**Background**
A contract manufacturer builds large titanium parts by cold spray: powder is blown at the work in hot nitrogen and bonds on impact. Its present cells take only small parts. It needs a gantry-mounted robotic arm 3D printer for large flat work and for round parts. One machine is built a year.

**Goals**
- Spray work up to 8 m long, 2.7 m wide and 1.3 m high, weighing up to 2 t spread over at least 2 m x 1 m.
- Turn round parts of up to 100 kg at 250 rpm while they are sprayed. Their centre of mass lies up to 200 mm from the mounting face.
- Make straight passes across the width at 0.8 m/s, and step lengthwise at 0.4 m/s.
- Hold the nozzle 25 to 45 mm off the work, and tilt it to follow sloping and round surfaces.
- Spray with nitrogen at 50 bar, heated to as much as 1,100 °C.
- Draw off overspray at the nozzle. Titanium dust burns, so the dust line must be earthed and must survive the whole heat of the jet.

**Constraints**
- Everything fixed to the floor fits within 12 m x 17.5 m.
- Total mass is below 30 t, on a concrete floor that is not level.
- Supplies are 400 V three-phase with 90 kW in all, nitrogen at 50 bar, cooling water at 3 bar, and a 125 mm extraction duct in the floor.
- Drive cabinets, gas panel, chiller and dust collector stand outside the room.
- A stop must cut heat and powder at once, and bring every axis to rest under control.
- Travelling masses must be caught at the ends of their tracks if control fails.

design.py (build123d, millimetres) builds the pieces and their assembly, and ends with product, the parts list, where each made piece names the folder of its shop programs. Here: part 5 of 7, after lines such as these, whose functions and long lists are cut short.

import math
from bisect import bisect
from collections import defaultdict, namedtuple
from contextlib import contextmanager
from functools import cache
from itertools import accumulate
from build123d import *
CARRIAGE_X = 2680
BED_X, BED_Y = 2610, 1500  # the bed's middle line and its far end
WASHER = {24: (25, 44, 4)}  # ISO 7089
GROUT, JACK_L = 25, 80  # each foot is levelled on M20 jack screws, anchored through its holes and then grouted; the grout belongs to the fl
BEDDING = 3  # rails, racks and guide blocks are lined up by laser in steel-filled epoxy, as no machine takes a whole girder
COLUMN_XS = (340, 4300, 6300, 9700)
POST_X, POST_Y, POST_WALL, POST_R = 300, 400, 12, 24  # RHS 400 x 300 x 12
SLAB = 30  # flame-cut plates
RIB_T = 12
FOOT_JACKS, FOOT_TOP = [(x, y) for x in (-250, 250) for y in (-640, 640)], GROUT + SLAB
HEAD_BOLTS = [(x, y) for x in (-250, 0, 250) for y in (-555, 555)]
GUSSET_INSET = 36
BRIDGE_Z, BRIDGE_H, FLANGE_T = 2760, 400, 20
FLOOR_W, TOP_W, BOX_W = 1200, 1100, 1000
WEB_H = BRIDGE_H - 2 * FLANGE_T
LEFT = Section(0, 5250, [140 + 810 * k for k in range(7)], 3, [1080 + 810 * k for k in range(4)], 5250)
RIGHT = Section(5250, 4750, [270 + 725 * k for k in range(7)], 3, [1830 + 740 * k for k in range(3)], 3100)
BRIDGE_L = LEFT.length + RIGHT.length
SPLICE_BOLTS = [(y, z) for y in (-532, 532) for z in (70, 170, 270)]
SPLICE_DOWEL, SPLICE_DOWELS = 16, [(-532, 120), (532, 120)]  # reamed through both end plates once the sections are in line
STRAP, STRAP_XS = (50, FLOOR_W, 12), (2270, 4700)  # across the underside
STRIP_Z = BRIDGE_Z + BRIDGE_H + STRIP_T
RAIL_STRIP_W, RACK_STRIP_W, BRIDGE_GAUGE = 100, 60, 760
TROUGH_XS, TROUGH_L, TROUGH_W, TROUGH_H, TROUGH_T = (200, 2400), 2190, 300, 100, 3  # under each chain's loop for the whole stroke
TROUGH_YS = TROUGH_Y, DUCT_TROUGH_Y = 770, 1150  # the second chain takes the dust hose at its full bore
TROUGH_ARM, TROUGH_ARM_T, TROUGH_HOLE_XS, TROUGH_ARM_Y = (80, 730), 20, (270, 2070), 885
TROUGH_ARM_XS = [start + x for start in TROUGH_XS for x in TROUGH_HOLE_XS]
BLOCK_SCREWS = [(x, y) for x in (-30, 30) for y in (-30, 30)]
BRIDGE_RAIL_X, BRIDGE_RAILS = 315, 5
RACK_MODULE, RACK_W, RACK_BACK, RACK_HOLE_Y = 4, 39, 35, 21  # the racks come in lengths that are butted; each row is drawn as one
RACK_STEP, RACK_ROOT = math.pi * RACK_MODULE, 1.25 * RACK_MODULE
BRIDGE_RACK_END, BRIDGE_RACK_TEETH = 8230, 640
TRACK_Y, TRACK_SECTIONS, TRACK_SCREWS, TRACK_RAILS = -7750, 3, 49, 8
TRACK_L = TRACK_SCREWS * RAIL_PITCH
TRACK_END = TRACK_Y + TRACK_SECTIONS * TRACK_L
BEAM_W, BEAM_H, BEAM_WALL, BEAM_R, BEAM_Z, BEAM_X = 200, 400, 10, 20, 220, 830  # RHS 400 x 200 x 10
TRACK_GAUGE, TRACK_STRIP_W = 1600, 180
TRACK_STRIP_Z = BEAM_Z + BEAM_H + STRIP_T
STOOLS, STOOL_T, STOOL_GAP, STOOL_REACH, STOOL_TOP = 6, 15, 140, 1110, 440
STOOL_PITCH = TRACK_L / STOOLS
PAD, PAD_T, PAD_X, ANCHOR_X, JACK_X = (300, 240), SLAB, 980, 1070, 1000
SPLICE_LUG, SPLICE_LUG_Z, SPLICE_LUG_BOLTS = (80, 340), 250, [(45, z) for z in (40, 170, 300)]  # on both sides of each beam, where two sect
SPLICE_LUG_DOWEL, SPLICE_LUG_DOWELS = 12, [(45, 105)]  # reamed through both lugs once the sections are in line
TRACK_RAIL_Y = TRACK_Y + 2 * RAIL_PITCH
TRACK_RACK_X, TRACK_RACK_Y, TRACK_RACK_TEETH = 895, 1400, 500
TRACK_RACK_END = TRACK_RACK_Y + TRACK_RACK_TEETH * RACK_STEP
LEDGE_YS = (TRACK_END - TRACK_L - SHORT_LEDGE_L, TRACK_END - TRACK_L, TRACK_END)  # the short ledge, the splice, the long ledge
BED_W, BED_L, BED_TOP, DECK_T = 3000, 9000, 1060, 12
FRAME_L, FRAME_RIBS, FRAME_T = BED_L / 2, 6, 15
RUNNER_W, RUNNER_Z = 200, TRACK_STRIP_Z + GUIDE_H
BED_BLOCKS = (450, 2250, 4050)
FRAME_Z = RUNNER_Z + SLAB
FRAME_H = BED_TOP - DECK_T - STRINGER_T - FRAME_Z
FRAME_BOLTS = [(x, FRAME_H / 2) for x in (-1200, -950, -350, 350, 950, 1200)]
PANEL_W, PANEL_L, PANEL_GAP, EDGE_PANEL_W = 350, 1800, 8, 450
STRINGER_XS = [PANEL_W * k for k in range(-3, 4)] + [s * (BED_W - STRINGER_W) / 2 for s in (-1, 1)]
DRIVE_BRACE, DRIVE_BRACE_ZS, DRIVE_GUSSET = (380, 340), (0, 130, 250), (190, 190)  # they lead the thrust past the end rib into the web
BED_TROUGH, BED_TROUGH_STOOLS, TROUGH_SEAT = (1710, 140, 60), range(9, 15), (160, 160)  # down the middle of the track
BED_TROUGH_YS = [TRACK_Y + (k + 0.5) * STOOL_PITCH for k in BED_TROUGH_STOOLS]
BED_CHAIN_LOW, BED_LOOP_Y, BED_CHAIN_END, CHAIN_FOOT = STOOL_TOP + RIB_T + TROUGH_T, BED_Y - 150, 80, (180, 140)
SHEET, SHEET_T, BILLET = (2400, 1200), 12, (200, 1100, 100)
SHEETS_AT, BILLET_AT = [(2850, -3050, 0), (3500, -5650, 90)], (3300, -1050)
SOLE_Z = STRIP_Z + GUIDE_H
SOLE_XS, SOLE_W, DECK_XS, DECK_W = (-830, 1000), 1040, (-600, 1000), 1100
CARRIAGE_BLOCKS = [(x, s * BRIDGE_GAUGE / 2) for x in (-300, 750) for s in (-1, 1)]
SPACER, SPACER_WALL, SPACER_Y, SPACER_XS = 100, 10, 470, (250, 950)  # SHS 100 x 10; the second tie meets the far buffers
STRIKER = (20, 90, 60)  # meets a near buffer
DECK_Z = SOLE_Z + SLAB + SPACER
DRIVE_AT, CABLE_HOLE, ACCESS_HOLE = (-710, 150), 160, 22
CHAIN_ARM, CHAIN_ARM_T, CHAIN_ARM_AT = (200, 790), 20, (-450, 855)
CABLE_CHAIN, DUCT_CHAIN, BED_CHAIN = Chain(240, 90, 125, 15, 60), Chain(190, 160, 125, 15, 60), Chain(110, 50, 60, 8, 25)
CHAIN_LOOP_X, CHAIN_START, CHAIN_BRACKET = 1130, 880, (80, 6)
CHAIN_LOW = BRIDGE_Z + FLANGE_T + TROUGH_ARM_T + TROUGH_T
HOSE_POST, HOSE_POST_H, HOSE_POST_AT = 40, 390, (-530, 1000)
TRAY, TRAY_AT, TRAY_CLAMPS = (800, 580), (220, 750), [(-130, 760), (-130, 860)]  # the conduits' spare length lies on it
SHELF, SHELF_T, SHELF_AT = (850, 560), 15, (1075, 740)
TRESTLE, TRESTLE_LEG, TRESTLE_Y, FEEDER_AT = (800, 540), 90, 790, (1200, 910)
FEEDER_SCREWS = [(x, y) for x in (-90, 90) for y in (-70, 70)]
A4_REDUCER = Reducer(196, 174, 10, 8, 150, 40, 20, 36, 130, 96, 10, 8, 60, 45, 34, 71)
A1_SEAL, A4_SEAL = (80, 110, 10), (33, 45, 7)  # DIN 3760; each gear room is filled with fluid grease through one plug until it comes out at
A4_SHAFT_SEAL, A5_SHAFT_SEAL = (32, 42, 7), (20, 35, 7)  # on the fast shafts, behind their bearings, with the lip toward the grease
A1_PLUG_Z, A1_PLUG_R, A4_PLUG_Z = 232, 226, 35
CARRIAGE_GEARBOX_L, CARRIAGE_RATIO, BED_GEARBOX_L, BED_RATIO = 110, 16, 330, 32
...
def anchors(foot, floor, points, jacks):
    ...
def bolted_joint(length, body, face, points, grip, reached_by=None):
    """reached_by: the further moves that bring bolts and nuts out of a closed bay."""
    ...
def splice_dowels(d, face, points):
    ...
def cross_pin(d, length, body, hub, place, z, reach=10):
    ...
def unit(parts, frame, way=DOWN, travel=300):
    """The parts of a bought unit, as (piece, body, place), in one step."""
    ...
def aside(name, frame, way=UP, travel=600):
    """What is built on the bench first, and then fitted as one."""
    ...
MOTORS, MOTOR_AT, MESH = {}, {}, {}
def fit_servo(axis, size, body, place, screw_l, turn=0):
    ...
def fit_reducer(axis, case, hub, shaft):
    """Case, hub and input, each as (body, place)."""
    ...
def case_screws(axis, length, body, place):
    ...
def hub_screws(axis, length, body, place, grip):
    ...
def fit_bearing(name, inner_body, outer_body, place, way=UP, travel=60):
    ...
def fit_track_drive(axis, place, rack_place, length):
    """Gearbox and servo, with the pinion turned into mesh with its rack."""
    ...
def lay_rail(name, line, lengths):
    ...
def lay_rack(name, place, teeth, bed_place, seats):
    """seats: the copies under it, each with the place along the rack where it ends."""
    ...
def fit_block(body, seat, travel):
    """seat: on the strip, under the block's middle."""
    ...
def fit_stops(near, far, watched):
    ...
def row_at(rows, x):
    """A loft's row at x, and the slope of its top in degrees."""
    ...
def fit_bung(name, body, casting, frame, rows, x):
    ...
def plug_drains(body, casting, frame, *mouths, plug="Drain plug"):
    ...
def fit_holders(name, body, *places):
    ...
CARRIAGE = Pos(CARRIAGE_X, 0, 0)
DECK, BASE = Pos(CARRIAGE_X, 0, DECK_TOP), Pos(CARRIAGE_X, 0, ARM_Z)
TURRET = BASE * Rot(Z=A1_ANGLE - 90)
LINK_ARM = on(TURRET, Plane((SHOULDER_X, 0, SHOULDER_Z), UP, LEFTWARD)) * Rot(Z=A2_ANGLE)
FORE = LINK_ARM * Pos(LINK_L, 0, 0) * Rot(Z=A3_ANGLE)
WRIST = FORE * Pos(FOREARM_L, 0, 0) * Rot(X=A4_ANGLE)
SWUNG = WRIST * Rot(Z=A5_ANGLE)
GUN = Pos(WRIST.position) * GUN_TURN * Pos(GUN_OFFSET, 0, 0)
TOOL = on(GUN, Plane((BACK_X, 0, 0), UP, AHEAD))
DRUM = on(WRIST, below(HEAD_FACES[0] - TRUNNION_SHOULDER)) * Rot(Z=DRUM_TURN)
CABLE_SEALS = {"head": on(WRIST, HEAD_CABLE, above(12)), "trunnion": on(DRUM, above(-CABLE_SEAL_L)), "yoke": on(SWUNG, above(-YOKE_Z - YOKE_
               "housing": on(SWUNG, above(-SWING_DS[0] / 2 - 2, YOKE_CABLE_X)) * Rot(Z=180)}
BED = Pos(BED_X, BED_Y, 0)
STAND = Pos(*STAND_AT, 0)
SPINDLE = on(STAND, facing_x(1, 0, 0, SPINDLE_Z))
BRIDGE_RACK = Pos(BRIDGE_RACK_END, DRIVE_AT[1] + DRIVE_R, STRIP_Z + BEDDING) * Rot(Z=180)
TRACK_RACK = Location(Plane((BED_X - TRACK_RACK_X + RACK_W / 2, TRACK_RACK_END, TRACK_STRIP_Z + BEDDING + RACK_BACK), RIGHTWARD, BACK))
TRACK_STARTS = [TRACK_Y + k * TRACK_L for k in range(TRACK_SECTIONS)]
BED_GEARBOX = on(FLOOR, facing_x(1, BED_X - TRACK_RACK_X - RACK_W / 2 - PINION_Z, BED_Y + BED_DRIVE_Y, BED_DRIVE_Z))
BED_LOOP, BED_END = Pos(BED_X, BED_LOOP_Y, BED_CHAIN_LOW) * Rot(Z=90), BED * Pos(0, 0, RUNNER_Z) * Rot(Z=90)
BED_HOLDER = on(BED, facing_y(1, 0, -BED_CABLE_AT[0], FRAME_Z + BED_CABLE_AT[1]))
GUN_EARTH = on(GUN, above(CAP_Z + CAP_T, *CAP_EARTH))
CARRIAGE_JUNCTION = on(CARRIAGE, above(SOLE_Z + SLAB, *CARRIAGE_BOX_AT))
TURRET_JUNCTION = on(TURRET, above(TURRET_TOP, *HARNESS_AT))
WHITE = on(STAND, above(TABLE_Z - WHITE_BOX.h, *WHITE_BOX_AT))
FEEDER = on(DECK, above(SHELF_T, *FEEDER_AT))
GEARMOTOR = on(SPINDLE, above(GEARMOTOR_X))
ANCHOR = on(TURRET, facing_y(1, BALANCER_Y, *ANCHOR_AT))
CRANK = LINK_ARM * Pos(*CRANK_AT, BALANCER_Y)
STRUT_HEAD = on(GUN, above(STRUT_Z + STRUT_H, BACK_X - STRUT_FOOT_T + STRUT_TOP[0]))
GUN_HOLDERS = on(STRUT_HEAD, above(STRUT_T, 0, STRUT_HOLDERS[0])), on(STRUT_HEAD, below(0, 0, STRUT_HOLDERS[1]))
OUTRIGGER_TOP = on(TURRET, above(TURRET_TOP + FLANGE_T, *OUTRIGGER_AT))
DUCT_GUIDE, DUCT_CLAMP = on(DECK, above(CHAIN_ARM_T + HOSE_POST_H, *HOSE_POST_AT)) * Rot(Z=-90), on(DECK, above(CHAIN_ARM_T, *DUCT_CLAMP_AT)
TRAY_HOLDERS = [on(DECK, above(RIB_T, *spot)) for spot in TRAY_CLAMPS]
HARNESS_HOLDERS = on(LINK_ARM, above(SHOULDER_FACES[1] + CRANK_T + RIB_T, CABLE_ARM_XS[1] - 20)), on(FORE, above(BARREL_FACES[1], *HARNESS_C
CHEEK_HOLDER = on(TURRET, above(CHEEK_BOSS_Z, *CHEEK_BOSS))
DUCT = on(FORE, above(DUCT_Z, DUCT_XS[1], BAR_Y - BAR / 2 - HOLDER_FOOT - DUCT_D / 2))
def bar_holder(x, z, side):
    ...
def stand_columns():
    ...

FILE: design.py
def lay_bridge():
    for side, part in (("Left", LEFT), ("Right", RIGHT)):
        section, web_y = Pos(part.start, 0, BRIDGE_Z), BOX_W / 2
        inner = section * Pos(0, 0, FLANGE_T)
        with aside(f"{side.lower()} girder", section):
            floor = fit(f"{side} bottom flange", "frame", section)
            webs = weld(f"{side} web", "frame", *[inner * upright(0, s * (web_y - RIB_T / 2), 0, 0, RIB_T) for s in SIDES], to=floor, way=LEFTWARD, travel=WEB_H)
            ends = weld("Bridge end", "frame", *[inner * upright(x, 0, 0, 90, FLANGE_T) for x in (FLANGE_T / 2, part.length - FLANGE_T / 2)], to=floor + webs, way=LEFTWARD, travel=WEB_H + 20)
            weld("Diaphragm", "frame", *[inner * upright(x, 0, 0, 90, RIB_T) for x in part.ribs], to=floor + webs, way=LEFTWARD, travel=WEB_H + 20)
            for s, web in zip(SIDES, webs):
                weld("Stiffener", "frame", *[inner * Pos(x, s * (BOX_W + TOP_W) / 4, 0) for x in part.ribs], to=floor + [web], travel=WEB_H + 20)
                weld("Lug", "frame", *[inner * upright(x, s * web_y, 0, s * 90, RIB_T) for x in lug_xs(part)], to=floor + [web], way=AHEAD, travel=120)
            top = weld(f"{side} top flange", "frame", inner * Pos(0, 0, WEB_H), to=webs + ends)
            weld(f"{side} rail strip", "frame", *[section * Pos(part.length / 2, s * BRIDGE_GAUGE / 2, BRIDGE_H) for s in SIDES], to=top)
            weld(f"{side} rack strip", "frame", section * Pos(part.rack_strip / 2, BRIDGE_RACK.position.Y + RACK_STRIP_W / 2, BRIDGE_H), to=top)
            if part is LEFT:
                weld("Trough arm", "frame", *[inner * Pos(x, TROUGH_ARM_Y, 0) for x in TROUGH_ARM_XS], to=floor, way=LEFTWARD)
                weld("Strap", "frame", *[on(section, below(0, x)) for x in STRAP_XS], to=floor)
    for x in COLUMN_XS:
        screws(20, 50, "frame", on(FLOOR, below(BRIDGE_Z - SLAB, x)), HEAD_BOLTS, "Bolt")
    splice = Pos(RIGHT.start + FLANGE_T, 0, BRIDGE_Z + FLANGE_T) * Location(facing_x(1, 0))
    bolted_joint(60, "frame", splice, SPLICE_BOLTS, 2 * FLANGE_T)
    join(splice_dowels(SPLICE_DOWEL, splice, SPLICE_DOWELS), ["Bridge end-2", "Bridge end-3"], "press")
    for s in SIDES:
        lay_rail("Bridge rail", Pos(BRIDGE_RAIL_X, s * BRIDGE_GAUGE / 2, STRIP_Z), BRIDGE_RAILS)
    lay_rack("Bridge rack", BRIDGE_RACK, BRIDGE_RACK_TEETH, BRIDGE_RACK, [("Right rack strip-1", BRIDGE_RACK_END - RIGHT.start), ("Left rack strip-1", BRIDGE_RACK_END)])
    for name, y in zip(("Lower chain", "Lower duct chain"), TROUGH_YS):
        floor = Pos(0, y, CHAIN_LOW)
        fit("Trough", "frame", *[floor * Pos(x, 0, -TROUGH_T) for x in TROUGH_XS])
        screws(8, 20, "frame", floor, [p for x in TROUGH_ARM_XS[:-1] for p in chain_holes(CABLE_CHAIN, x)])
        fit(name, "frame", floor * Pos(CHAIN_LOOP_X, 0, 0))
        screws(8, 25, "frame", on(floor, above(CHAIN_BRACKET[1])), chain_holes(CABLE_CHAIN, TROUGH_ARM_XS[-1]))


def lay_track():
    lugs, paired = [(s * BEAM_X + side * BEAM_W / 2, side) for s in SIDES for side in SIDES], defaultdict(list)
    for n, start in enumerate(TRACK_STARTS, 1):
        section, stools, feet = Pos(BED_X, start, 0), [(k + 0.5) * STOOL_PITCH for k in range(STOOLS)], []
        with aside(f"track section {n}", section, RIGHTWARD if n == 1 else UP, 800):
            beams = [copy("Track beam", "frame", on(section, facing_y(1, 0, s * BEAM_X, BEAM_Z + BEAM_H / 2))) for s in SIDES]
            put(beams[:1], section)
            for k, y in enumerate(stools, (n - 1) * STOOLS):
                plates = weld("Stool plate", "frame", *[section * upright(0, y + s * STOOL_GAP / 2, FOOT_TOP, 0, STOOL_T) for s in SIDES], to=beams, way=RIGHTWARD)
                pads = [section * Pos(0, y, GROUT) * Rot(Z=turn) * Pos(PAD_X, 0, 0) for turn in (0, 180)]
                feet.append((weld("Track pad", "frame", *pads, to=plates, way=DOWN), section * Pos(0, y, 0)))
                if k in BED_TROUGH_STOOLS:
                    weld("Trough seat", "frame", section * Pos(0, y, STOOL_TOP) * Rot(Z=90), to=plates)
            put(beams[1:], section, travel=BEAM_H + 100)
            seats = [section * Pos(s * BEAM_X, TRACK_L / 2, BEAM_Z + BEAM_H) * Rot(Z=-90 * s) for s in SIDES]
            strips = [weld("Track strip", "frame", seat, to=[beam]) for seat, beam in zip(seats, beams)]
            if n > 1:
                weld("Short rack ledge" if n == 2 else "Rack ledge", "frame", Pos(TRACK_RACK.position.X, LEDGE_YS[n - 2], TRACK_STRIP_Z) * Rot(Z=90), to=strips[0])
            if n != 2:
                weld("Track end", "frame", section * upright(0, -FLANGE_T / 2 if n == 1 else TRACK_L + FLANGE_T / 2, BEAM_Z, 0, FLANGE_T), to=beams, way=LEFTWARD)
            for y in [FLANGE_T / 2] * (n > 1) + [TRACK_L - FLANGE_T / 2] * (n < TRACK_SECTIONS):
                for x, side in lugs:
                    paired[round((start + y - TRACK_Y) / TRACK_L), x] += weld("Splice lug", "frame", section * upright(x, y, SPLICE_LUG_Z, 90 - 90 * side, FLANGE_T), to=[beams[x > 0]], way=AHEAD, travel=100)
        if n > 1:
            splice, at_lugs = on(section, facing_y(-1, -FLANGE_T, 0, SPLICE_LUG_Z)), lambda holes: [(x + side * out, z) for x, side in lugs for out, z in holes]
            bolted_joint(60, "frame", splice, at_lugs(SPLICE_LUG_BOLTS), 2 * FLANGE_T)
            for pin, (x, _) in zip(splice_dowels(SPLICE_LUG_DOWEL, splice, at_lugs(SPLICE_LUG_DOWELS)), lugs):
                join([pin], paired[n - 1, x], "press")
        for pads, floor in feet:
            anchors(pads, floor, [(s * ANCHOR_X, 0) for s in SIDES], [(s * JACK_X, 0) for s in SIDES])
    for s in SIDES:
        lay_rail("Track rail", Pos(BED_X + s * TRACK_GAUGE / 2, TRACK_RAIL_Y, TRACK_STRIP_Z) * Rot(Z=90), TRACK_RAILS)
    lay_rack("Track rack", TRACK_RACK, TRACK_RACK_TEETH, TRACK_RACK * Pos(TRACK_RACK_TEETH * RACK_STEP / 2, -RACK_BACK - BEDDING / 2, 0),
             [("Rack ledge-1", TRACK_RACK_END - LEDGE_YS[1]), ("Short rack ledge-1", TRACK_RACK_END - LEDGE_YS[0])])
    xs = [y - BED_LOOP_Y for y in BED_TROUGH_YS]
    fit("Bed trough", "frame", *[BED_LOOP * Pos(x + (STOOL_PITCH - BED_TROUGH[0]) / 2, 0, -TROUGH_T) for x in xs[::2]])
    screws(8, 12, "frame", BED_LOOP, [p for x in xs[:-1] for p in chain_holes(BED_CHAIN, x)])
    fit("Lower bed chain", "frame", BED_LOOP)
    screws(8, 20, "frame", on(BED_LOOP, above(CHAIN_BRACKET[1])), chain_holes(BED_CHAIN, xs[-1]))

def build_bed():
    halves, stringers = [Pos(BED_X, BED_Y - BED_L, 0), BED * Rot(Z=180)], []
    blocks = sorted((point(half, s * TRACK_GAUGE / 2, y, TRACK_STRIP_Z) for half in halves for y in BED_BLOCKS for s in SIDES), key=lambda p: -p[1])
    for x, y, z in blocks:
        fit_block("bed", Pos(x, y, z) * Rot(Z=90), round(y - TRACK_Y))
    for n, half in enumerate(halves, 1):
        with aside(f"bed frame {n}", half):
            with aside(f"bed grid {n}", half):
                webs = [copy("Bed web", "bed", half * upright(s * TRACK_GAUGE / 2, 0, FRAME_Z, 90, FRAME_T)) for s in SIDES]
                put(webs[:1], half)
                ribs = weld("Bed rib", "bed", *[half * upright(0, y, FRAME_Z, 0, FRAME_T) for y in FRAME_RIB_YS], to=webs, way=LEFTWARD)
                put(webs[1:], half, DOWN)
            for s, web in zip(SIDES, webs):
                weld("Runner", "bed", half * Pos(s * TRACK_GAUGE / 2, 0, RUNNER_Z), to=[web] + ribs, way=DOWN)
            if n == 2:
                for z in DRIVE_BRACE_ZS:
                    weld("Drive brace", "bed", half * Pos((TRACK_GAUGE + FRAME_T) / 2, FRAME_T, FRAME_Z + z), to=[ribs[0], webs[1]])
            stringers += weld("Stringer", "bed", *[half * Pos(x, 0, FRAME_Z + FRAME_H) for x in STRINGER_XS], to=ribs)
            if n == 2:
                plate = weld("Bed drive plate", "bed", BED_GEARBOX, to=ribs[:1], way=AHEAD)
                weld("Drive gusset", "bed", half * Pos(BED_X - BED_GEARBOX.position.X, 0, FRAME_Z + DRIVE_BRACE_ZS[1] + RIB_T) * TURNED_OVER, to=ribs[:1] + plate, way=LEFTWARD)
                weld("Chain foot", "bed", BED_END, to=ribs[:1], way=DOWN)
        screws(10, 50, "bed", on(half, above(FRAME_Z)), [p for s in SIDES for y in BED_BLOCKS for p in shifted(BLOCK_SCREWS, (s * TRACK_GAUGE / 2, y))])
    splice = on(BED, facing_y(-1, -FRAME_L - FRAME_T, 0, FRAME_Z))
    for bolts, shift in ((FRAME_BOLTS[:2], -35), (FRAME_BOLTS[2:4], PANEL_W / 2), (FRAME_BOLTS[4:], 35)):  # each goes down between two stringers
        bolted_joint(50, "bed", splice, bolts, 2 * FRAME_T, [[shift, 0, 0], [0, 0, 600]])
    fit_track_drive("bed", BED_GEARBOX, TRACK_RACK, BED_GEARBOX_L)
    fit("Upper bed chain", "bed", BED_LOOP, way=AHEAD, travel=500)
    screws(8, 25, "bed", on(BED_END, below(-CHAIN_BRACKET[1])), chain_holes(BED_CHAIN, BED_CHAIN_END))
    fit_holders("Cable holder", "bed", BED_HOLDER)
    join(fit("Cable grommet", "bed", on(BED_GEARBOX, above(SLAB, *BED_CABLE_WAY)), travel=SLAB + 10), plate, "press")
    deck, panels = halves[0] * Pos(0, 0, BED_TOP - DECK_T), {}
    inner = [deck * Pos(PANEL_W * (k + 0.5), y, 0) for y in PANEL_YS for k in range(-3, 3)]
    edges = [deck * Pos(0, y, 0) * Rot(Z=turn) * Pos(PANEL_W * 3.5, 0, 0) for y in PANEL_YS for turn in (0, 180)]
    for name, places, holes in (("Deck panel", inner, INNER_SCREWS), ("Edge panel", edges, EDGE_SCREWS)):
        panels.update(zip(fit(name, "bed", *places), places))
        screws(10, 30, "bed", FLOOR, [point(place, x, y, DECK_T) for place in places for x, y in holes], "Sunk screw")
    for s in SIDES:
        near, far = (Pos(BED_X + s * TRACK_GAUGE / 2, y, TRACK_STRIP_Z) * Rot(Z=turn) for y, turn in ((TRACK_Y, 90), (TRACK_END, -90)))
        fit_stops(near, far, s > 0)
    for name, (x, y, turn), size in (*(("Build sheet", at, SHEET) for at in SHEETS_AT), ("Billet", (*BILLET_AT, 0), BILLET)):
        long, wide = size[1::-1] if turn else size[:2]
        under = [p for p, at in panels.items() if abs(at.position.X - x) < (long + PANEL_W) / 2 - 10 and abs(at.position.Y - y) < (wide + PANEL_L) / 2 - 10]
        join(fit(name, "bed", Pos(x, y, BED_TOP) * Rot(Z=turn)), under, "rests")


def build_carriage():
    for x, y in sorted(CARRIAGE_BLOCKS, reverse=True):
        fit_block("carriage", CARRIAGE * Pos(x, y, STRIP_Z), CARRIAGE_X + x)
    with aside("carriage frame", CARRIAGE):
        sole, middle = fit("Carriage sole", "carriage", CARRIAGE * Pos(0, 0, SOLE_Z)), DECK_Z - SPACER / 2
        sides = weld("Carriage side", "carriage", *[on(CARRIAGE, facing_x(1, DECK_XS[0], s * SPACER_Y, middle)) for s in SIDES], to=sole, way=LEFTWARD)
        weld("Carriage tie", "carriage", *[on(CARRIAGE, facing_y(-1, SPACER_Y - SPACER / 2, x, middle)) for x in SPACER_XS], to=sole + sides, way=LEFTWARD)
        deck = weld("Carriage deck", "carriage", CARRIAGE * Pos(0, 0, DECK_Z), to=sides)
        arm = weld("Chain arm", "carriage", DECK * Pos(*CHAIN_ARM_AT, 0), to=deck)
        weld("Hose post", "carriage", DECK * Pos(*HOSE_POST_AT, CHAIN_ARM_T), to=arm)
        weld("Hose tray", "carriage", DECK * Pos(*TRAY_AT, 0), to=deck)
        weld("Striker", "carriage", *[CARRIAGE * Pos(SOLE_XS[0], s * BRIDGE_GAUGE / 2, SOLE_Z + SLAB + STRIKER[2] / 2) * Rot(Y=90) for s in SIDES], to=sole, way=BACK)
        shelf = weld("Feeder shelf", "carriage", DECK * Pos(*SHELF_AT, 0), to=deck)
        weld("Trestle", "carriage", DECK * upright(SHELF_AT[0], TRESTLE_Y, SHELF_T, 0, FLANGE_T), to=shelf, way=LEFTWARD)
    screws(10, 50, "carriage", on(CARRIAGE, above(SOLE_Z + SLAB)), CARRIAGE_SCREWS)
    join(fit(f"Pin {BASE_DOWEL}x60", "carriage", *[DECK * Pos(*p, -BASE_DOWEL_IN) for p in BASE_DOWELS], travel=40), deck, "press")
    fit_track_drive("carriage", on(CARRIAGE, below(SOLE_Z + SLAB, *DRIVE_AT)), BRIDGE_RACK, CARRIAGE_GEARBOX_L)
    fit("Carriage box", "carriage", CARRIAGE_JUNCTION)
    screws(6, 16, "carriage", on(CARRIAGE_JUNCTION, above(BOX_WALL)), tab_holes(CARRIAGE_BOX))
    for s in SIDES:
        fit_stops(*(Pos(x, s * BRIDGE_GAUGE / 2, STRIP_Z) * Rot(Z=turn) for x, turn in ((0, 0), (BRIDGE_L, 180))), s > 0)
    for name, y in zip(("Upper chain", "Upper duct chain"), TROUGH_YS):
        fit(name, "carriage", Pos(CHAIN_LOOP_X, y, CHAIN_LOW), travel=800)
        screws(8, 20, "carriage", on(DECK, above(CHAIN_ARM_T + CHAIN_BRACKET[1])), chain_holes(CABLE_CHAIN, CHAIN_ARM_AT[0], y))
    fit_holders("Duct holder", "carriage", DUCT_CLAMP)
    fit_holders("Duct guide", "carriage", DUCT_GUIDE)
    fit_holders("Conduit holder", "carriage", *TRAY_HOLDERS)
    fit("Powder feeder", "carriage", FEEDER, travel=600)
    screws(8, 25, "carriage", on(FEEDER, above(FEEDER_FOOT)), FEEDER_SCREWS)


def build_turret():
    shaft, gear = on(TURRET, above(A1_PINION_Z, -A1_OFFSET)), Rot(Z=180 / A1_WHEEL.teeth)
    case, hub = on(TURRET, below(TURRET_Z)), on(BASE, below(TURRET_Z))
    with aside("base and turret", BASE):
        turret = fit("Turret", "turret", TURRET)
        plug_drains("turret", turret, TURRET, *[below(TURRET_WEB[0], *p) for p in WEB_DRAINS])
        plug_drains("turret", turret, on(TURRET, CHEEK_BACK), *[above(-5, *p) for p in bolt_circle(CHEEK_VENT_PCD, 8)])
        fit("Grease plug", "turret", *[on(TURRET, facing_y(s, s * A1_PLUG_R, 0, A1_PLUG_Z)) for s in SIDES], travel=20)
        join(fit("A1 seal", "turret", on(TURRET, below(TURRET_WEB[0] + A1_SEAL[2])), travel=130), turret, "press")
        with aside("A1 pinion shaft", shaft, DOWN, 400):
            axle = fit("A1 shaft", "a1 rotor", shaft)
            inner, outer = fit_bearing(6207, "a1 rotor", "turret", on(TURRET, above(TURRET_WEB[0], -A1_OFFSET)), DOWN)
            cross_pin(A1_PIN, 40, "a1 rotor", fit("A1 pinion", "a1 rotor", shaft, way=DOWN, travel=80), shaft, A1_PINION.width + PINION_HUB / 2)
            muff = on(TURRET, above(A1_COUPLING_Z, -A1_OFFSET))
            cross_pin(LARGE_COUPLING.pin, 55, "a1 rotor", fit("Large coupling", "a1 rotor", muff, travel=80), muff, LARGE_COUPLING.pin_z)
        join([inner], axle, "press"), join([outer], turret, "press")
        with aside("A1 gearing", case, UP, 200):
            fit_reducer(1, ("turret", case), ("carriage", hub), ("a1 gear", case * gear.inverse()))
            wheel = on(TURRET, above(A1_WHEEL_Z)) * gear
            fit("A1 wheel", "a1 gear", wheel, travel=60)
            screws(8, 45, "a1 gear", on(wheel, above(A1_WHEEL.width)), bolt_circle(A1_WHEEL_PCD, 6))
        case_screws(1, 50, "turret", case)
        fit("Base", "carriage", BASE, way=DOWN)
        hub_screws(1, 60, "carriage", hub, BASE_H - BASE_SEAT)
    for spot in BASE_BOLTS:
        fit("Washer M24", "carriage", on(BASE, above(BASE_T + 3, *spot)), travel=20)
    screws_singly(24, 80, "carriage", on(BASE, above(BASE_T + 3 + WASHER[24][2])), BASE_BOLTS, "Bolt")
    fit_servo("a1", "Large", "turret", on(TURRET, below(TURRET_TOP, -A1_OFFSET)), 40)
    fit("Turret box", "turret", TURRET_JUNCTION)
    screws(5, 12, "turret", on(TURRET_JUNCTION, above(BOX_WALL)), box_holes(TURRET_BOX))
    fit("Resolver converter", "turret", on(TURRET_JUNCTION, above(BOX_WALL, *CONVERTER_AT)), travel=80)
    screws(3, 30, "turret", on(TURRET_JUNCTION, above(BOX_WALL + CONVERTER[2], *CONVERTER_AT)), CONVERTER_SCREWS)
    fit("Brake board", "turret", on(TURRET_JUNCTION, above(BOARD_Z, 0, BOARD_Y)), travel=80)
    screws(3, 8, "turret", on(TURRET_JUNCTION, above(BOARD_Z + BOARD_T)), BOARD_POSTS)
    fit("Turret box lid", "turret", on(TURRET_JUNCTION, above(TURRET_BOX.h)))
    screws(4, 12, "turret", on(TURRET_JUNCTION, above(TURRET_BOX.h + LID_T)), LID_SCREWS)
    fit("Outrigger", "turret", OUTRIGGER_TOP * Pos(0, 0, -FLANGE_T))
    screws(10, 35, "turret", OUTRIGGER_TOP, [(0, y) for y in OUTRIGGER_SCREWS])
    fit_holders("Conduit holder", "turret", CHEEK_HOLDER, *[OUTRIGGER_TOP * Pos(0, y, 0) for y in OUTRIGGER_HOLDERS[:2]])
    fit_holders("Duct holder", "turret", OUTRIGGER_TOP * Pos(0, OUTRIGGER_HOLDERS[2], 0))


def build_shoulder():
    case, hub = on(TURRET, CHEEK_FACE), on(LINK_ARM, above(CHEEK_IN))
    fit_reducer(2, ("turret", case), ("link", hub), ("a2 rotor", case))
    case_screws(2, 50, "turret", case)
    fit_servo("a2", "Shoulder", "turret", on(case, above(CHEEK_OUT - CHEEK_IN)), 40)
    link = fit("Link arm", "link", LINK_ARM)
    plug_drains("link", link, LINK_ARM, *[below(row_at(LINK, x)[0][3], x, y) for x, y in LINK_DRAINS])
    for x in LINK_WINDOW_XS:
        fit_bung("Link bung", "link", link, LINK_ARM, LINK, x)
    hub_screws(2, 60, "link", hub, SHOULDER_SEAT - SHOULDER_FACES[0])
    fit("Crank disc", "link", on(LINK_ARM, above(SHOULDER_FACES[1])))
    screws(12, 50, "link", on(LINK_ARM, above(SHOULDER_FACES[1] + CRANK_T)), CRANK_SCREWS)
    fit("Cable arm", "link", on(LINK_ARM, above(SHOULDER_FACES[1] + CRANK_T)))
    screws(8, 30, "link", on(LINK_ARM, above(SHOULDER_FACES[1] + CRANK_T + RIB_T)), CABLE_ARM_SCREWS)
    fit_holders("Harness holder", "link", HARNESS_HOLDERS[0])
    foot = on(TURRET, above(TURRET_TOP, ANCHOR_AT[0]))
    with aside("balancer anchor", foot):
        weld("Anchor post", "turret", foot * Rot(Z=180) * upright(0, 0, ANCHOR_FOOT_T, 0, ANCHOR_POST_T), to=fit("Anchor foot", "turret", foot), way=LEFTWARD)
    screws(16, 50, "turret", on(foot, above(ANCHOR_FOOT_T)), ANCHOR_SCREWS)
    cylinder, rod = (Location(Plane(eye.position, CRANK.position - ANCHOR.position, direction(ANCHOR))) for eye in (ANCHOR, CRANK))
    seats = {body: on(eye, above(-PIN_FACE - EYE_GAP - EYE_W / 2)) for body, eye in (("turret", ANCHOR), ("link", CRANK))}
    for body, seat in seats.items():
        fit("Balancer pin", body, seat, travel=80)
    unit([("Balancer cylinder", "balancer", cylinder), ("Balancer rod", "balancer rod", rod)], cylinder, UP)  # it is charged with gas once its bolts are tight
    for body, seat in seats.items():
        fit("Pin washer", body, on(seat, above(PIN_L)), travel=20)
        screws(24, 100, body, on(seat, above(PIN_L + PIN_WASHER[2])), ORIGIN, "Bolt")


def build_forearm():
    case, hub = on(FORE, below(BARREL_FACES[0])), on(LINK_ARM, below(BARREL_FACES[0], LINK_L))
    with aside("forearm casting", FORE):
        casting = fit("Forearm", "forearm", FORE)
        plug_drains("forearm", casting, FORE, *[below(row_at(FOREARM, x)[0][3] + 1, x, y) for x, y in FOREARM_DRAINS],
                    *[face(z, x, y) for face, z in zip((below, above), TAIL_DRAIN_ZS) for x, y in TAIL_DRAINS], *[facing_x(-1, TAIL_PAD[0], y, -z) for y, z in TAIL_VENTS])
        fit_bung("Forearm bung", "forearm", casting, FORE, FOREARM, FOREARM_WINDOW_X)
        fit_holders("Harness holder", "forearm", HARNESS_HOLDERS[1])
        fit_reducer(3, ("forearm", case), ("link", hub), ("a3 rotor", case))
        case_screws(3, 45, "forearm", case)
        fit_servo("a3", "Large", "forearm", on(FORE, below(BARREL_FACES[1])), 40)
    hub_screws(3, 50, "link", hub, ELBOW_FACES[1] - ELBOW_SEAT)
    mouth, shaft, muff = on(FORE, MOUTH_FACE), on(FORE, facing_x(-1, A4_PINION_X, -A4_OFFSET)), on(FORE, facing_x(-1, A4_COUPLING_X, -A4_OFFSET))
    with aside("A4 gear case", mouth, UP, A4_SHAFT_L + 100):
        housing = fit("Gear case", "forearm", mouth)
        join(fit("A4 seal", "forearm", on(mouth, above(GEAR_CASE_WEB - A4_SEAL[2])), travel=GEAR_CASE_L), housing, "press")
        join(fit("A4 shaft seal", "forearm", on(mouth, above(A4_SEAL_FLOOR - A4_SHAFT_SEAL[2], -A4_OFFSET)), way=DOWN, travel=30), housing, "press")
        fit("Grease plug", "forearm", *[on(mouth, facing_y(s, s * (A4_REDUCER.od / 2 - 1), 0, A4_PLUG_Z)) for s in SIDES], travel=20)
        seat = on(mouth, above(GEAR_CASE_WEB, -A4_OFFSET))
        with aside("A4 pinion shaft", shaft, DOWN, A4_SHAFT_L + 50):
            axle = fit("A4 shaft", "a4 rotor", shaft)
            inner, outer = fit_bearing(6806, "a4 rotor", "forearm", on(seat, above(-B6806[2])))
            cross_pin(SMALL_COUPLING.pin, 32, "a4 rotor", fit("A4 pinion", "a4 rotor", shaft, way=DOWN, travel=60), shaft, A4_PINION.width + PINION_HUB / 2)
        join([inner], axle, "press"), join([outer], housing, "press")
        BENCHES[-1].append({"put": [copy("Bearing keeper", "forearm", seat)], "path": [direction(seat, (35, 0, 0)), direction(seat, (0, 0, GEAR_CASE_L))]})
        fit("Screw M4x10", "forearm", *[on(seat, above(KEEPER_T, *p)) for p in KEEPER_SCREWS], travel=GEAR_CASE_L)
        cross_pin(SMALL_COUPLING.pin, 32, "a4 rotor", fit("Small coupling", "a4 rotor", muff, travel=60), muff, SMALL_COUPLING.pin_z)
    case, hub, gear = on(FORE, facing_x(1, A4_X)), on(WRIST, facing_x(1, A4_X - FOREARM_L)), Rot(Z=180 / A4_WHEEL.teeth)
    with aside("A4 gearing", case, UP, 200):
        fit_reducer(4, ("forearm", case), ("wrist", hub), ("a4 gear", case * gear))
        wheel = on(case, above(A4_WHEEL_ZS[0])) * gear
        fit("A4 wheel", "a4 gear", wheel, way=DOWN, travel=120)
        fit("A4 circlip", "a4 gear", on(wheel, above(-A4_CIRCLIP.thick)), way=DOWN, travel=100)
    case_screws(4, 140, "forearm", case)
    fit_servo("a4", "Small", "forearm", on(FORE, facing_x(1, TAIL_X, -A4_OFFSET)), 20)
    flange = on(hub, above(A4_REDUCER.height))
    with aside("wrist tube", flange):
        fit("Wrist tube", "wrist", on(flange, above(TUBE_FLANGE_T)))
        fit("Tube flange", "wrist", flange, way=DOWN)
        screws(8, 35, "wrist", on(flange, below(9)), bolt_circle(TUBE_PCD, 10))
    fit("Screw M10x45", "wrist", *[on(flange, above(TUBE_FLANGE_T + 4, *p)) for p in hub_holes(A4_REDUCER)], travel=TUBE_L + 50)
    for x, bar in zip(BAR_XS, ("Upper bar", "Lower bar")):
        arm = on(FORE, above(BARREL_FACES[1], x))
        fit("Bar arm", "forearm", arm)
        screws(8, 25, "forearm", on(arm, above(BAR_ARM_T)), BAR_PAD_SCREWS)
        fit(bar, "forearm", FORE * Pos(x, BAR_Y, 0), way=RIGHTWARD)
        screws(8, 30, "forearm", on(arm, above(BAR_ARM_T, 0, BAR_Y)), BAR_END_SCREWS)
    fit_holders("Conduit holder", "forearm", *[bar_holder(BAR_XS[0], z, 1) for z in CONDUIT_ZS])


def build_wrist():
    neck, pinion = on(WRIST, facing_x(1, NECK_XS[0])), on(WRIST, facing_x(-1, 0)) * Rot(Z=90)
    muff = on(pinion, above(-BEVEL_COUPLING_X))
    with aside("wrist head", neck):
        head = fit("Wrist head", "wrist", WRIST)
        fit("Grease plug", "wrist", *[on(WRIST, facing_y(s, s * (HEAD_R - 1))) for s in SIDES], travel=20)
        join(fit("Sealing cap", "wrist", on(WRIST, above(HEAD_CAP_Z - HEAD_CAP_T)), way=DOWN, travel=70), head, "press")
        join(fit("Cable seal", "wrist", CABLE_SEALS["head"], way=DOWN, travel=40), head, "press")
        join(fit(f"Pin {NECK_DOWEL}x{2 * NECK_DOWEL_IN}", "wrist", *[on(neck, above(NECK_L - NECK_DOWEL_IN, *p)) for p in NECK_DOWELS], way=DOWN, travel=30), head, "press")
        with aside("bevel pinion", pinion, UP, 100):
            axle = fit("Bevel pinion", "a5 rotor", pinion)
            rings = [unit([("Bearing 6004 inner", "a5 rotor", seat), ("Bearing 6004 outer", "wrist", seat)], seat, UP, 100) for seat in (on(pinion, above(k * B6004[2] - BEVEL_SHOULDER_X)) for k in (0, 1))]
        with aside("sealed neck", neck, DOWN, 140):
            casing = fit("Wrist neck", "wrist", neck)
            join(fit("A5 shaft seal", "wrist", on(neck, above(NECK_SEAL_FLOOR)), travel=50), casing, "press")
        join([inner for inner, outer in rings], axle, "press"), join([outer for inner, outer in rings], casing, "press")
        fit("Screw M8x30", "wrist", *[on(neck, below(NECK_L - NECK_GRIP, *p)) for p in NECK_SCREWS], travel=NECK_L + 30)
        cross_pin(SMALL_COUPLING.pin, 32, "a5 rotor", fit("Small coupling", "a5 rotor", muff, travel=100), muff, SMALL_COUPLING.pin_z, NECK_PIN_R)
        for s, plug in zip(SIDES, ("Drain plug", "Neck plug")):
            plug_drains("wrist", casing, neck, facing_x(s, s * NECK_PIN_R, 0, NECK_PIN_Z), plug=plug)
        fit_servo("a5", "Small", "wrist", on(neck * NECK_TURN, above(-4)), 20, -90 - NECK_CABLE_ANGLE)
    screws_singly(8, 35, "wrist", on(neck, above(NECK_FLANGE_T)), bolt_circle(TUBE_PCD, 10))
    case, hub, gear = on(WRIST, above(HEAD_FACES[1])), on(SWUNG, above(HEAD_FACES[1])), Rot(Z=180 / BEVEL_WHEEL.teeth)
    with aside("A5 gearing", case, UP, 100):
        fit_reducer(5, ("wrist", case), ("swing", hub), ("a5 gear", case * gear))
        cross_pin(SMALL_COUPLING.pin, 32, "a5 gear", fit("Bevel wheel", "a5 gear", WRIST * gear, way=DOWN, travel=40), WRIST * gear, BEVEL_PIN_Z)
    case_screws(5, 35, "wrist", case)
    trunnion = fit("Trunnion", "wrist", on(WRIST, below(HEAD_FACES[0])), travel=40)
    join(fit("Cable seal", "wrist", CABLE_SEALS["trunnion"], travel=30), trunnion, "press")
    screws(6, 16, "wrist", on(WRIST, below(HEAD_FACES[0] - TRUNNION_T + 6.5)), bolt_circle(TRUNNION_PCD, 6))
    yokes = on(SWUNG, above(YOKE_Z)), on(SWUNG, below(-YOKE_Z))
    fit("Drive yoke", "swing", yokes[0], travel=40)
    hub_screws(5, 35, "swing", hub, YOKE_T)
    with aside("swing housing", SWUNG, AHEAD):
        build_swing_housing()
    inner, outer = fit_bearing(6205, "wrist", "swing", yokes[1])
    plate = fit("Bearing yoke", "swing", yokes[1], travel=40)
    join([inner], trunnion, "press"), join([outer], plate, "press")
    join(fit("Cable seal", "swing", CABLE_SEALS["yoke"], way=DOWN, travel=30), plate, "press")
    join(fit("Cable drum", "wrist", DRUM, travel=30), trunnion, "glue")
    for yoke in yokes:
        join(fit(f"Pin {YOKE_DOWEL}x30", "swing", *[on(yoke, above(-YOKE_DOWEL_IN, x)) for x in YOKE_DOWEL_XS], travel=50), ["Swing housing-1"], "press")
        screws(10, 35, "swing", on(yoke, above(YOKE_T)), YOKE_SCREWS)
        fit("Yoke cover", "swing", on(yoke, above(YOKE_T)), travel=60)
        fit("Screw M5x16", "swing", *[on(yoke, above(YOKE_T + 6, *p)) for p in COVER_SCREWS], travel=50)
    fit("Tool flange", "gun", on(TOOL, above(-TOOL_T)), travel=40)
    hub_screws(6, 20, "gun", on(TOOL, above(SWING_XS[1] - FLANGE_X)), TOOL_T - TOOL_RECESS - 8)

def build_swing_housing():
    axis = on(SWUNG, facing_x(1, 0))
    housing = fit("Swing housing", "swing", axis)
    join(fit("Cable seal", "swing", CABLE_SEALS["housing"], way=DOWN, travel=20), housing, "press")
    inner, outer = fit_bearing(6902, "a6 rotor", "swing", on(axis, above(SWING_WALL[1] - B6902[2])), travel=100)
    stator, rotor = MOTORS["a6"] = unit([("A6 stator", "swing", on(axis, above(STATOR_X))), ("A6 rotor", "a6 rotor", on(axis, above(ROTOR_XS[1])))], axis, UP, 80)
    with aside("A6 rotor shaft", axis, UP, 130):
        shaft = fit("Rotor shaft", "a6 rotor", axis)
        join(fit("Encoder magnet", "a6 rotor", on(axis, below(ROTOR_XS[0])), travel=20), shaft, "glue")
    join([inner], shaft, "press"), join([outer], housing, "press"), join([stator], housing, "glue"), join([rotor], shaft, "glue")
    brake = on(axis, below(SWING_WALL[0]))
    # The brake's hub is pressed on; the disc that floats on its splines is drawn in one with it
    join(unit([("A6 brake", "swing", brake), ("A6 brake disc", "a6 rotor", brake)], brake, UP, 60)[1:], shaft, "press")
    screws(4, 30, "swing", on(brake, above(BRAKE[1])), bolt_circle(BRAKE_PCD, 4))
    cap = on(axis, above(SWING_XS[0]))
    with aside("encoder cap", cap, DOWN, 40):
        fit("Swing cap", "swing", cap)
        fit("A6 encoder", "swing", on(cap, above(2)), travel=20)
        screws(3, 12, "swing", on(cap, above(2 + ENCODER[2])), ENCODER_SCREWS)
    screws(4, 16, "swing", on(cap, below(-SWING_CAP_T)), bolt_circle(SWING_CAP_PCD, 4))
    case = on(axis, above(SWING_XS[1]))
    fit_reducer(6, ("swing", case), ("gun", on(TOOL, above(SWING_XS[1] - FLANGE_X))), ("a6 rotor", case))
    case_screws(6, 30, "swing", case)


GUN_PORTS = {name: on(GUN, facing_x(1, PORT_FACE_R, 0, CHAMBER_Z - down)) for name, down in (("injector", INJECTOR_DOWN), ("probe", PROBE_DOWN))}
DUCT_PROBE = on(GUN, above(COLLAR_Z, *DUCT_PROBE_AT))
NIPPLE_TURNS = ((90, -45), (180, 135), (-90, -90))  # 90 is up the gun
JACKET_WATER, CHAMBER_WATER, VESSEL_WATER = ([on(GUN, above(z), port) * Rot(Z=turn) for port, turn in zip(ports, turns)] for ports, z, turns in zip(WATER_PORTS.values(), (JACKET_Z, CHAMBER_Z, CONE_Z), NIPPLE_TURNS))
STUB = on(GUN, facing_x(-1, 17 - COLLAR_D / 2, 0, COLLAR_Z + STUB_Z))


def fit_sealed(name, kind, *faces, travel=50):
    """Fittings, each on its copper ring."""
    fit(f"Copper ring {kind.size}", "gun", *faces, travel=15)
    return fit(name, "gun", *[on(face, above(PORT_RING[kind.size][2])) for face in faces], travel=travel)


def weld_sockets(tube, ports):
    weld("Water socket", "gun", *ports, to=tube, travel=15)


def fit_banjos(ports):
    fit_sealed("Water fitting", WATER_FITTING, *[on(port, above(SOCKET_H)) for port in ports], travel=15)


def nipple(port):
    """The frame at the mouth of a port's banjo, looking out."""
    return on(port, facing_x(1, BANJO_REACH, 0, SOCKET_H + PORT_RING[WATER_THREAD][2] + BANJO_H / 2))


def build_gun_core():
    cap, cone, chamber, jacket = (on(GUN, above(z)) for z in (CAP_Z, CONE_Z, CHAMBER_Z, JACKET_Z))
    fit("Vessel cone", "gun", cone)
    fit("Cone liner", "gun", cone, travel=CONE_L + 20)
    fit("Vessel seal", "gun", cone, travel=20)
    with aside("cooled vessel", cone):
        weld_sockets(weld("Vessel sleeve", "gun", cone, to=fit("Vessel", "gun", cone), travel=VESSEL_L), VESSEL_WATER)
    screws(10, 40, "gun", on(cone, below(-CONE_FLANGE_T)), bolt_circle(VESSEL_PCD, 12), "Stainless screw")
    fit("Vessel liner", "gun", on(cone, above(SPIGOT_L)), travel=VESSEL_L)
    fit("Vessel seal", "gun", on(cap, above(-SEAL_T)), travel=20)
    with aside("cap and heater", cap, UP, VESSEL_L + 20):
        fit("Vessel cap", "gun", cap)
        fit("Heater", "gun", on(cap, above(-SPIGOT_L)), way=DOWN, travel=30)
        fit("Stainless sunk screw M4x12", "gun", *[on(cap, below(-SPIGOT_L - HEATER_FLANGE_T, *p)) for p in HEATER_SCREWS], travel=VESSEL_L)
    screws(10, 50, "gun", on(cap, above(CAP_T)), bolt_circle(VESSEL_PCD, 12), "Stainless screw")
    for name, kind, ports in (("Gas inlet", GAS_INLET, ORIGIN), ("Feedthrough", FEEDTHROUGH, HEATER_PORTS), ("Pressure sensor", PRESSURE_SENSOR, [SENSOR_PORT]), ("Burst disc", BURST_DISC, [BURST_PORT])):
        fit_sealed(name, kind, *[on(cap, above(CAP_T, *p)) for p in ports])
    fit("Earth stud", "gun", GUN_EARTH, travel=50)
    fit_sealed("Heater guard", THERMOCOUPLE, on(cap, above(CAP_T, *GUARD_PORT)), travel=GUARD_L + 10)
    for n, place in enumerate(AT["Feedthrough"], 1):
        join(fit("Terminal boot", "gun", place, travel=60), [f"Feedthrough-{n}"], "press")
    fit("Cone seal", "gun", on(chamber, below(0)), travel=20)
    with aside("cooled chamber", chamber, DOWN):
        body = fit("Mixing chamber", "gun", chamber)
        with aside("sleeve and sockets", chamber, DOWN, CHAMBER_L):
            weld_sockets(join(fit("Chamber sleeve", "gun", chamber), body, "braze"), CHAMBER_WATER)
    screws(8, 30, "gun", on(chamber, below(-CHAMBER_FLANGE_T)), bolt_circle(CHAMBER_PCD, 6), "Stainless screw")
    fit("Chamber liner", "gun", chamber, way=DOWN, travel=CHAMBER_L + 10)
    fit_sealed("Powder injector", INJECTOR, GUN_PORTS["injector"])
    fit_sealed("Thermocouple", THERMOCOUPLE, GUN_PORTS["probe"])
    with aside("nozzle in its jacket", jacket, DOWN, 40):
        weld_sockets(weld("Jacket sleeve", "gun", jacket, to=fit("Water jacket", "gun", jacket), way=DOWN), JACKET_WATER)
        fit("Nozzle", "gun", jacket, travel=NOZZLE_L + 10)  # bedded in boron nitride paste, which carries its heat to the jacket
        fit("Nozzle seal", "gun", on(jacket, above(NOZZLE_HEAD)), travel=10)
    screws(6, 25, "gun", on(jacket, below(-JACKET_FLANGE_T)), JACKET_SCREWS, "Stainless screw")
    fit_banjos(CHAMBER_WATER)


def build_gun():
    join(fit("Pin 10x30", "gun", on(TOOL, above(-15, TOOL_PCD / 2)), travel=30), ["Tool flange-1"], "press")
    with aside("gun bracket", TOOL):
        plate = fit("Back plate", "gun", TOOL)
        join(fit("Pilot", "gun", TOOL, way=DOWN, travel=30), plate, "press")
        frames = fit("Gun frame", "gun", *[on(GUN, above(z)) for z in GUN_FRAME_ZS], way=AHEAD)
        for frame, z in zip(frames, GUN_FRAME_ZS):
            join(fit("Frame grommet", "gun", *[on(GUN, above(z + GUN_FRAME_T, *p)) for p in GUN_WAYS], travel=30), [frame], "press")
        fit("Gun brace", "gun", *[GUN * upright(0, s * BRACE_Y, 0, 0, BRACE_T) for s in SIDES], way=AHEAD)
        screws(8, 30, "gun", on(TOOL, below(9)), BACK_FRAME_SCREWS + BACK_BRACE_SCREWS)
        for face in (below(GUN_FRAME_ZS[0]), above(CAP_Z)):
            screws(8, 40, "gun", on(GUN, face), FRAME_BRACE_SCREWS)
        foot = on(GUN, facing_x(-1, BACK_X, 0, STRUT_Z))
        with aside("hose strut", foot):
            strut = weld("Strut", "gun", GUN * upright(BACK_X - STRUT_FOOT_T, 0, STRUT_Z, 0, STRUT_T), to=fit("Strut foot", "gun", foot), way=BACK)
            weld("Strut head", "gun", STRUT_HEAD, to=strut)
        screws(8, 30, "gun", on(foot, above(STRUT_FOOT_T)), STRUT_SCREWS)
    screws(10, 35, "gun", on(TOOL, above(BACK_T)), bolt_circle(TOOL_PCD, 6))
    fit_holders("Conduit holder", "gun", *GUN_HOLDERS)
    with aside("gun core", GUN, UP, CAP_Z - TIP_Z + 20):
        build_gun_core()
    screws(8, 45, "gun", on(GUN, above(CAP_Z + CAP_T)), bolt_circle(CAP_PCD, CAP_SCREWS))
    fit_banjos(VESSEL_WATER)
    with aside("taper", GUN, DOWN, SHROUD_ZS[0] - TIP_Z + 20):
        floor = fit("Taper floor", "gun", on(GUN, above(TAPER_Z)))
        fit("Stay", "gun", *[on(GUN, above(COLLAR_Z, *p)) for p in STAY_POINTS], way=DOWN, travel=30)
        screws(6, 16, "gun", on(GUN, above(TAPER_Z + TAPER_FLOOR_T)), STAY_POINTS)
        halves = weld("Near taper", "gun", GUN, to=floor, way=RIGHTWARD) + weld("Far taper", "gun", GUN, to=floor + ["Near taper-1"], way=LEFTWARD)
        weld("Taper ring", "gun", on(GUN, above(SHROUD_ZS[0] - TAPER_RING_T)), to=halves)
        join(fit("Grommet", "gun", *[on(GUN, below(TAPER_Z, *p)) for p in WATER_WAYS], travel=20), floor, "press")
    screws(6, 30, "gun", on(GUN, above(GUN_FRAME_ZS[0] + GUN_FRAME_T)), TAPER_SCREWS)
    fit_banjos(JACKET_WATER)
    with aside("extraction collar", GUN, DOWN, COLLAR_Z - TIP_Z + 20):
        weld("Collar stub", "gun", STUB, to=fit("Collar", "gun", on(GUN, above(COLLAR_Z))), travel=40)
        fit_sealed("Duct probe", THERMOCOUPLE, DUCT_PROBE, travel=DUCT_PROBE_L + 10)
    fit("Screw M6x20", "gun", *[on(GUN, below(COLLAR_Z - COLLAR_LID, *p)) for p in STAY_POINTS], travel=COLLAR_H + 20)
    with aside("far cover", GUN, LEFTWARD, 400):
        weld("Shroud lid", "gun", on(GUN, above(SHROUD_ZS[1] - SHROUD_T)), to=fit("Far shroud", "gun", GUN), way=RIGHTWARD, travel=200)
    fit("Near shroud", "gun", GUN, way=RIGHTWARD)
    for s in SIDES:
        fit("Button screw M5x12", "gun", *[on(GUN, facing_y(s, s * SHROUD[1] / 2, x, z)) for x, z in SHROUD_SCREWS], travel=20)
    fit("Vent pipe", "gun", on(GUN, above(CAP_Z + CAP_T + over_face(BURST_DISC) - VENT_THREAD, *BURST_PORT)))


def hang_duct():
    with aside("ribbed duct", DUCT, RIGHTWARD, 60):
        duct = fit("Ribbed duct", "forearm", DUCT)
        for x in BAR_XS[::-1]:
            join(fit("Duct holder", "forearm", bar_holder(x, DUCT_Z, -1), way=BACK, travel=x - DUCT_XS[0] + HOLDER_W), duct, "clamp")


def build_spindle_unit():
    with aside("spindle stand", STAND):
        foot = fit("Stand foot", "frame", STAND * Pos(0, 0, GROUT))
        post = weld("Stand post", "frame", STAND * Pos(0, 0, FOOT_TOP), to=foot)
        table = weld("Spindle table", "frame", STAND * Pos(0, 0, TABLE_Z), to=post)
        weld("Knee", "frame", *[STAND * Pos(0, 0, TABLE_Z) * TURNED_OVER * upright(-POST_X / 2, s * (POST_Y / 2 - GUSSET_INSET), 0, 180, RIB_T) for s in SIDES], to=post + table, way=AHEAD)
        (x0, x1), top = HEADSTOCK_XS, STAND * Pos(0, 0, TABLE_TOP)
        ends = weld("Headstock end", "frame", *[top * upright(x, 0, 0, 90, HEADSTOCK_T) for x in (x0 + HEADSTOCK_T / 2, x1 - HEADSTOCK_T / 2)], to=table, way=LEFTWARD)
        sides = weld("Headstock side", "frame", *[top * upright(0, s * (HEADSTOCK_W - RIB_T) / 2, 0, 0, RIB_T) for s in SIDES], to=table + ends, way=LEFTWARD, travel=HEADSTOCK_H + 20)
        weld("Headstock lid", "frame", STAND * Pos((x0 + x1) / 2, 0, HEADSTOCK_TOP), to=ends + sides)
    anchors(foot, STAND, STAND_ANCHORS, STAND_JACKS)
    seats = on(SPINDLE, below(x0)), on(SPINDLE, above(x1))
    for seat in seats:
        unit([("Flange bearing", "frame", seat), ("Bearing insert", "spindle", seat)], seat, UP, 40)
        screws(16, 40, "frame", on(seat, above(FLANGE_BEARING[1])), BEARING_BOLTS)
    fit("Spindle", "spindle", on(SPINDLE, above(SPINDLE_XS[0])), travel=SPINDLE_XS[1])
    fit("Set screw M10x10", "spindle", *[on(seat, facing_y(1, INSERT_D / 2, 0, INSERT_SCREW_Z)) for seat in seats], travel=20)
    muff, plate = on(SPINDLE, below(SPINDLE_COUPLING_X)), on(SPINDLE, above(FACEPLATE_X))
    far = on(SPINDLE, above(SPINDLE_COUPLING_X - 2 * SPINDLE_COUPLING.length - JAW_GAP)) * Rot(Z=180 / JAWS)
    hub = unit([("Spindle coupling", "spindle", muff), ("Coupling spider", "spindle", muff), ("Motor hub", "spindle", far)], muff, UP, 80)[:1]
    cross_pin(SPINDLE_COUPLING.pin, 100, "spindle", hub, muff, SPINDLE_COUPLING.pin_z)
    cross_pin(SPINDLE_COUPLING.pin, 100, "spindle", fit("Faceplate", "spindle", plate, travel=100), plate, FACEPLATE_HUB[1] / 2)
    fit("Motor shim", "frame", *[on(STAND, above(TABLE_TOP, *p)) for p in shifted(GEARMOTOR_SCREWS, (GEARMOTOR_X, 0))], travel=20)
    fit("Motor plate", "frame", on(STAND, above(MOTOR_PLATE_TOP - MOTOR_PLATE_T)), way=BACK, travel=700)
    screws(20, MOTOR_JACK_L, "frame", on(STAND, above(TABLE_TOP + MOTOR_JACK_L)), MOTOR_JACKS, "Bolt")
    MOTORS["spindle"] = unit([("Gear motor", "frame", GEARMOTOR), ("Gear motor shaft", "spindle", GEARMOTOR * Rot(Z=180 / JAWS)), ("Gear motor brake", "frame", GEARMOTOR)], GEARMOTOR, DOWN, 100)[:2]
    screws(16, 80, "frame", on(STAND, above(MOTOR_PLATE_TOP + GEARMOTOR_FOOT, GEARMOTOR_X)), GEARMOTOR_SCREWS)
    fit("White box", "frame", WHITE, way=RIGHTWARD)
    screws(8, 40, "frame", on(STAND, above(TABLE_TOP, *WHITE_BOX_AT)), WHITE_BOX_SCREWS)


for stage in (stand_columns, lay_track, build_bed, lay_bridge, build_carriage, build_turret, build_shoulder, build_forearm, build_wrist, build_gun, hang_duct, build_spindle_unit):
    stage()


# ================================================================ cables and hoses
CABLES = []
POWER, SIGNAL, LEAD = "#202020 rubber", "#2c4a34 rubber", "#505050 rubber"
CREAM_HOSE, BLACK_HOSE, YELLOW_HOSE = "#d9d0a8 rubber", "#1c1c1c plastic", "#e0c010 plastic"
RED_LINE, BLUE_LINE, SLATE_LINE = "#d84860 plastic", "#5868b0 plastic", "#40586c plastic"
EARTH = "#7a9a20 rubber"
GREY_HOSE, BAND = "#c8c8c0 plastic", "stainless steel"


def via(body, frame, *spots):
    """Stations of a cable; a spot is (x, y, z), or ((x, y, z), direction)."""
    spots = [spot if len(spot) == 2 else (spot, None) for spot in spots]
    return [(body, Vector(point(frame, *at)), way and Vector(direction(frame, way))) for at, way in spots]


def aimed(stations):
    """Where no direction is given, the cable runs from the station before to the one after."""
    heading = lambda k: sum(((b[1] - a[1]).normalized() for a, b in zip(stations[max(k - 1, 0):k + 1], stations[max(k, 1):k + 2])), Vector())
    return [(body, at, (way or heading(k)).normalized()) for k, (body, at, way) in enumerate(stations)]


def backward(stations):
    return [(body, at, way and -way) for body, at, way in reversed(stations)]


def beside(stations, u, v, across):
    """The same way, u to one side and v to the other: a cable's place in its bundle."""
    moved, across = [], Vector(across)
    for body, at, way in aimed(stations):
        across = (across - way * across.dot(way)).normalized()
        moved.append((body, at + across * u + way.cross(across) * v, way))
    return moved


def cable(d, finish, *legs):
    CABLES.append({"d": d, "finish": finish, "through": [[body, listed(at), listed(way)] for body, at, way in aimed([s for leg in legs for s in leg])]})
    return legs[0][0]


def band(d, station, finish=BAND, width=BAND_W):
    """A clamp or tie round a hose, at an aimed station."""
    body, at, way = station
    cable(d + 8, finish, [(body, at + way * s * width / 2, way) for s in SIDES])


def out_of(body, place, gland, lead=30):
    return via(body, on(place, gland[0]), ((0, 0, -2 * BOX_WALL), UP), ((0, 0, GLAND_L + lead), UP))


def into_plug(axis, plug):
    body, place, servo = MOTOR_AT[axis]
    return via(body, place, (servo_plugs(servo)[plug], UP))


def through(body, holder, d, way=1):
    return via(body, holder, *[((way * s * HOLDER_W / 2, 0, HOLDER_FOOT + d / 2), (way, 0, 0)) for s in SIDES])


def in_chain(body, loop, radius, height, end):
    """From the foot of a chain's loop to its moving end; height: of the cable over the trough's floor."""
    turns = [(math.cos(a), math.sin(a)) for a in map(math.radians, range(0, 181, 45))]
    return via(body, loop, *[((-radius * s, 0, height + radius * (1 - c)), (-c, 0, s)) for c, s in turns], ((end + 40, 0, height + 2 * radius), AHEAD))
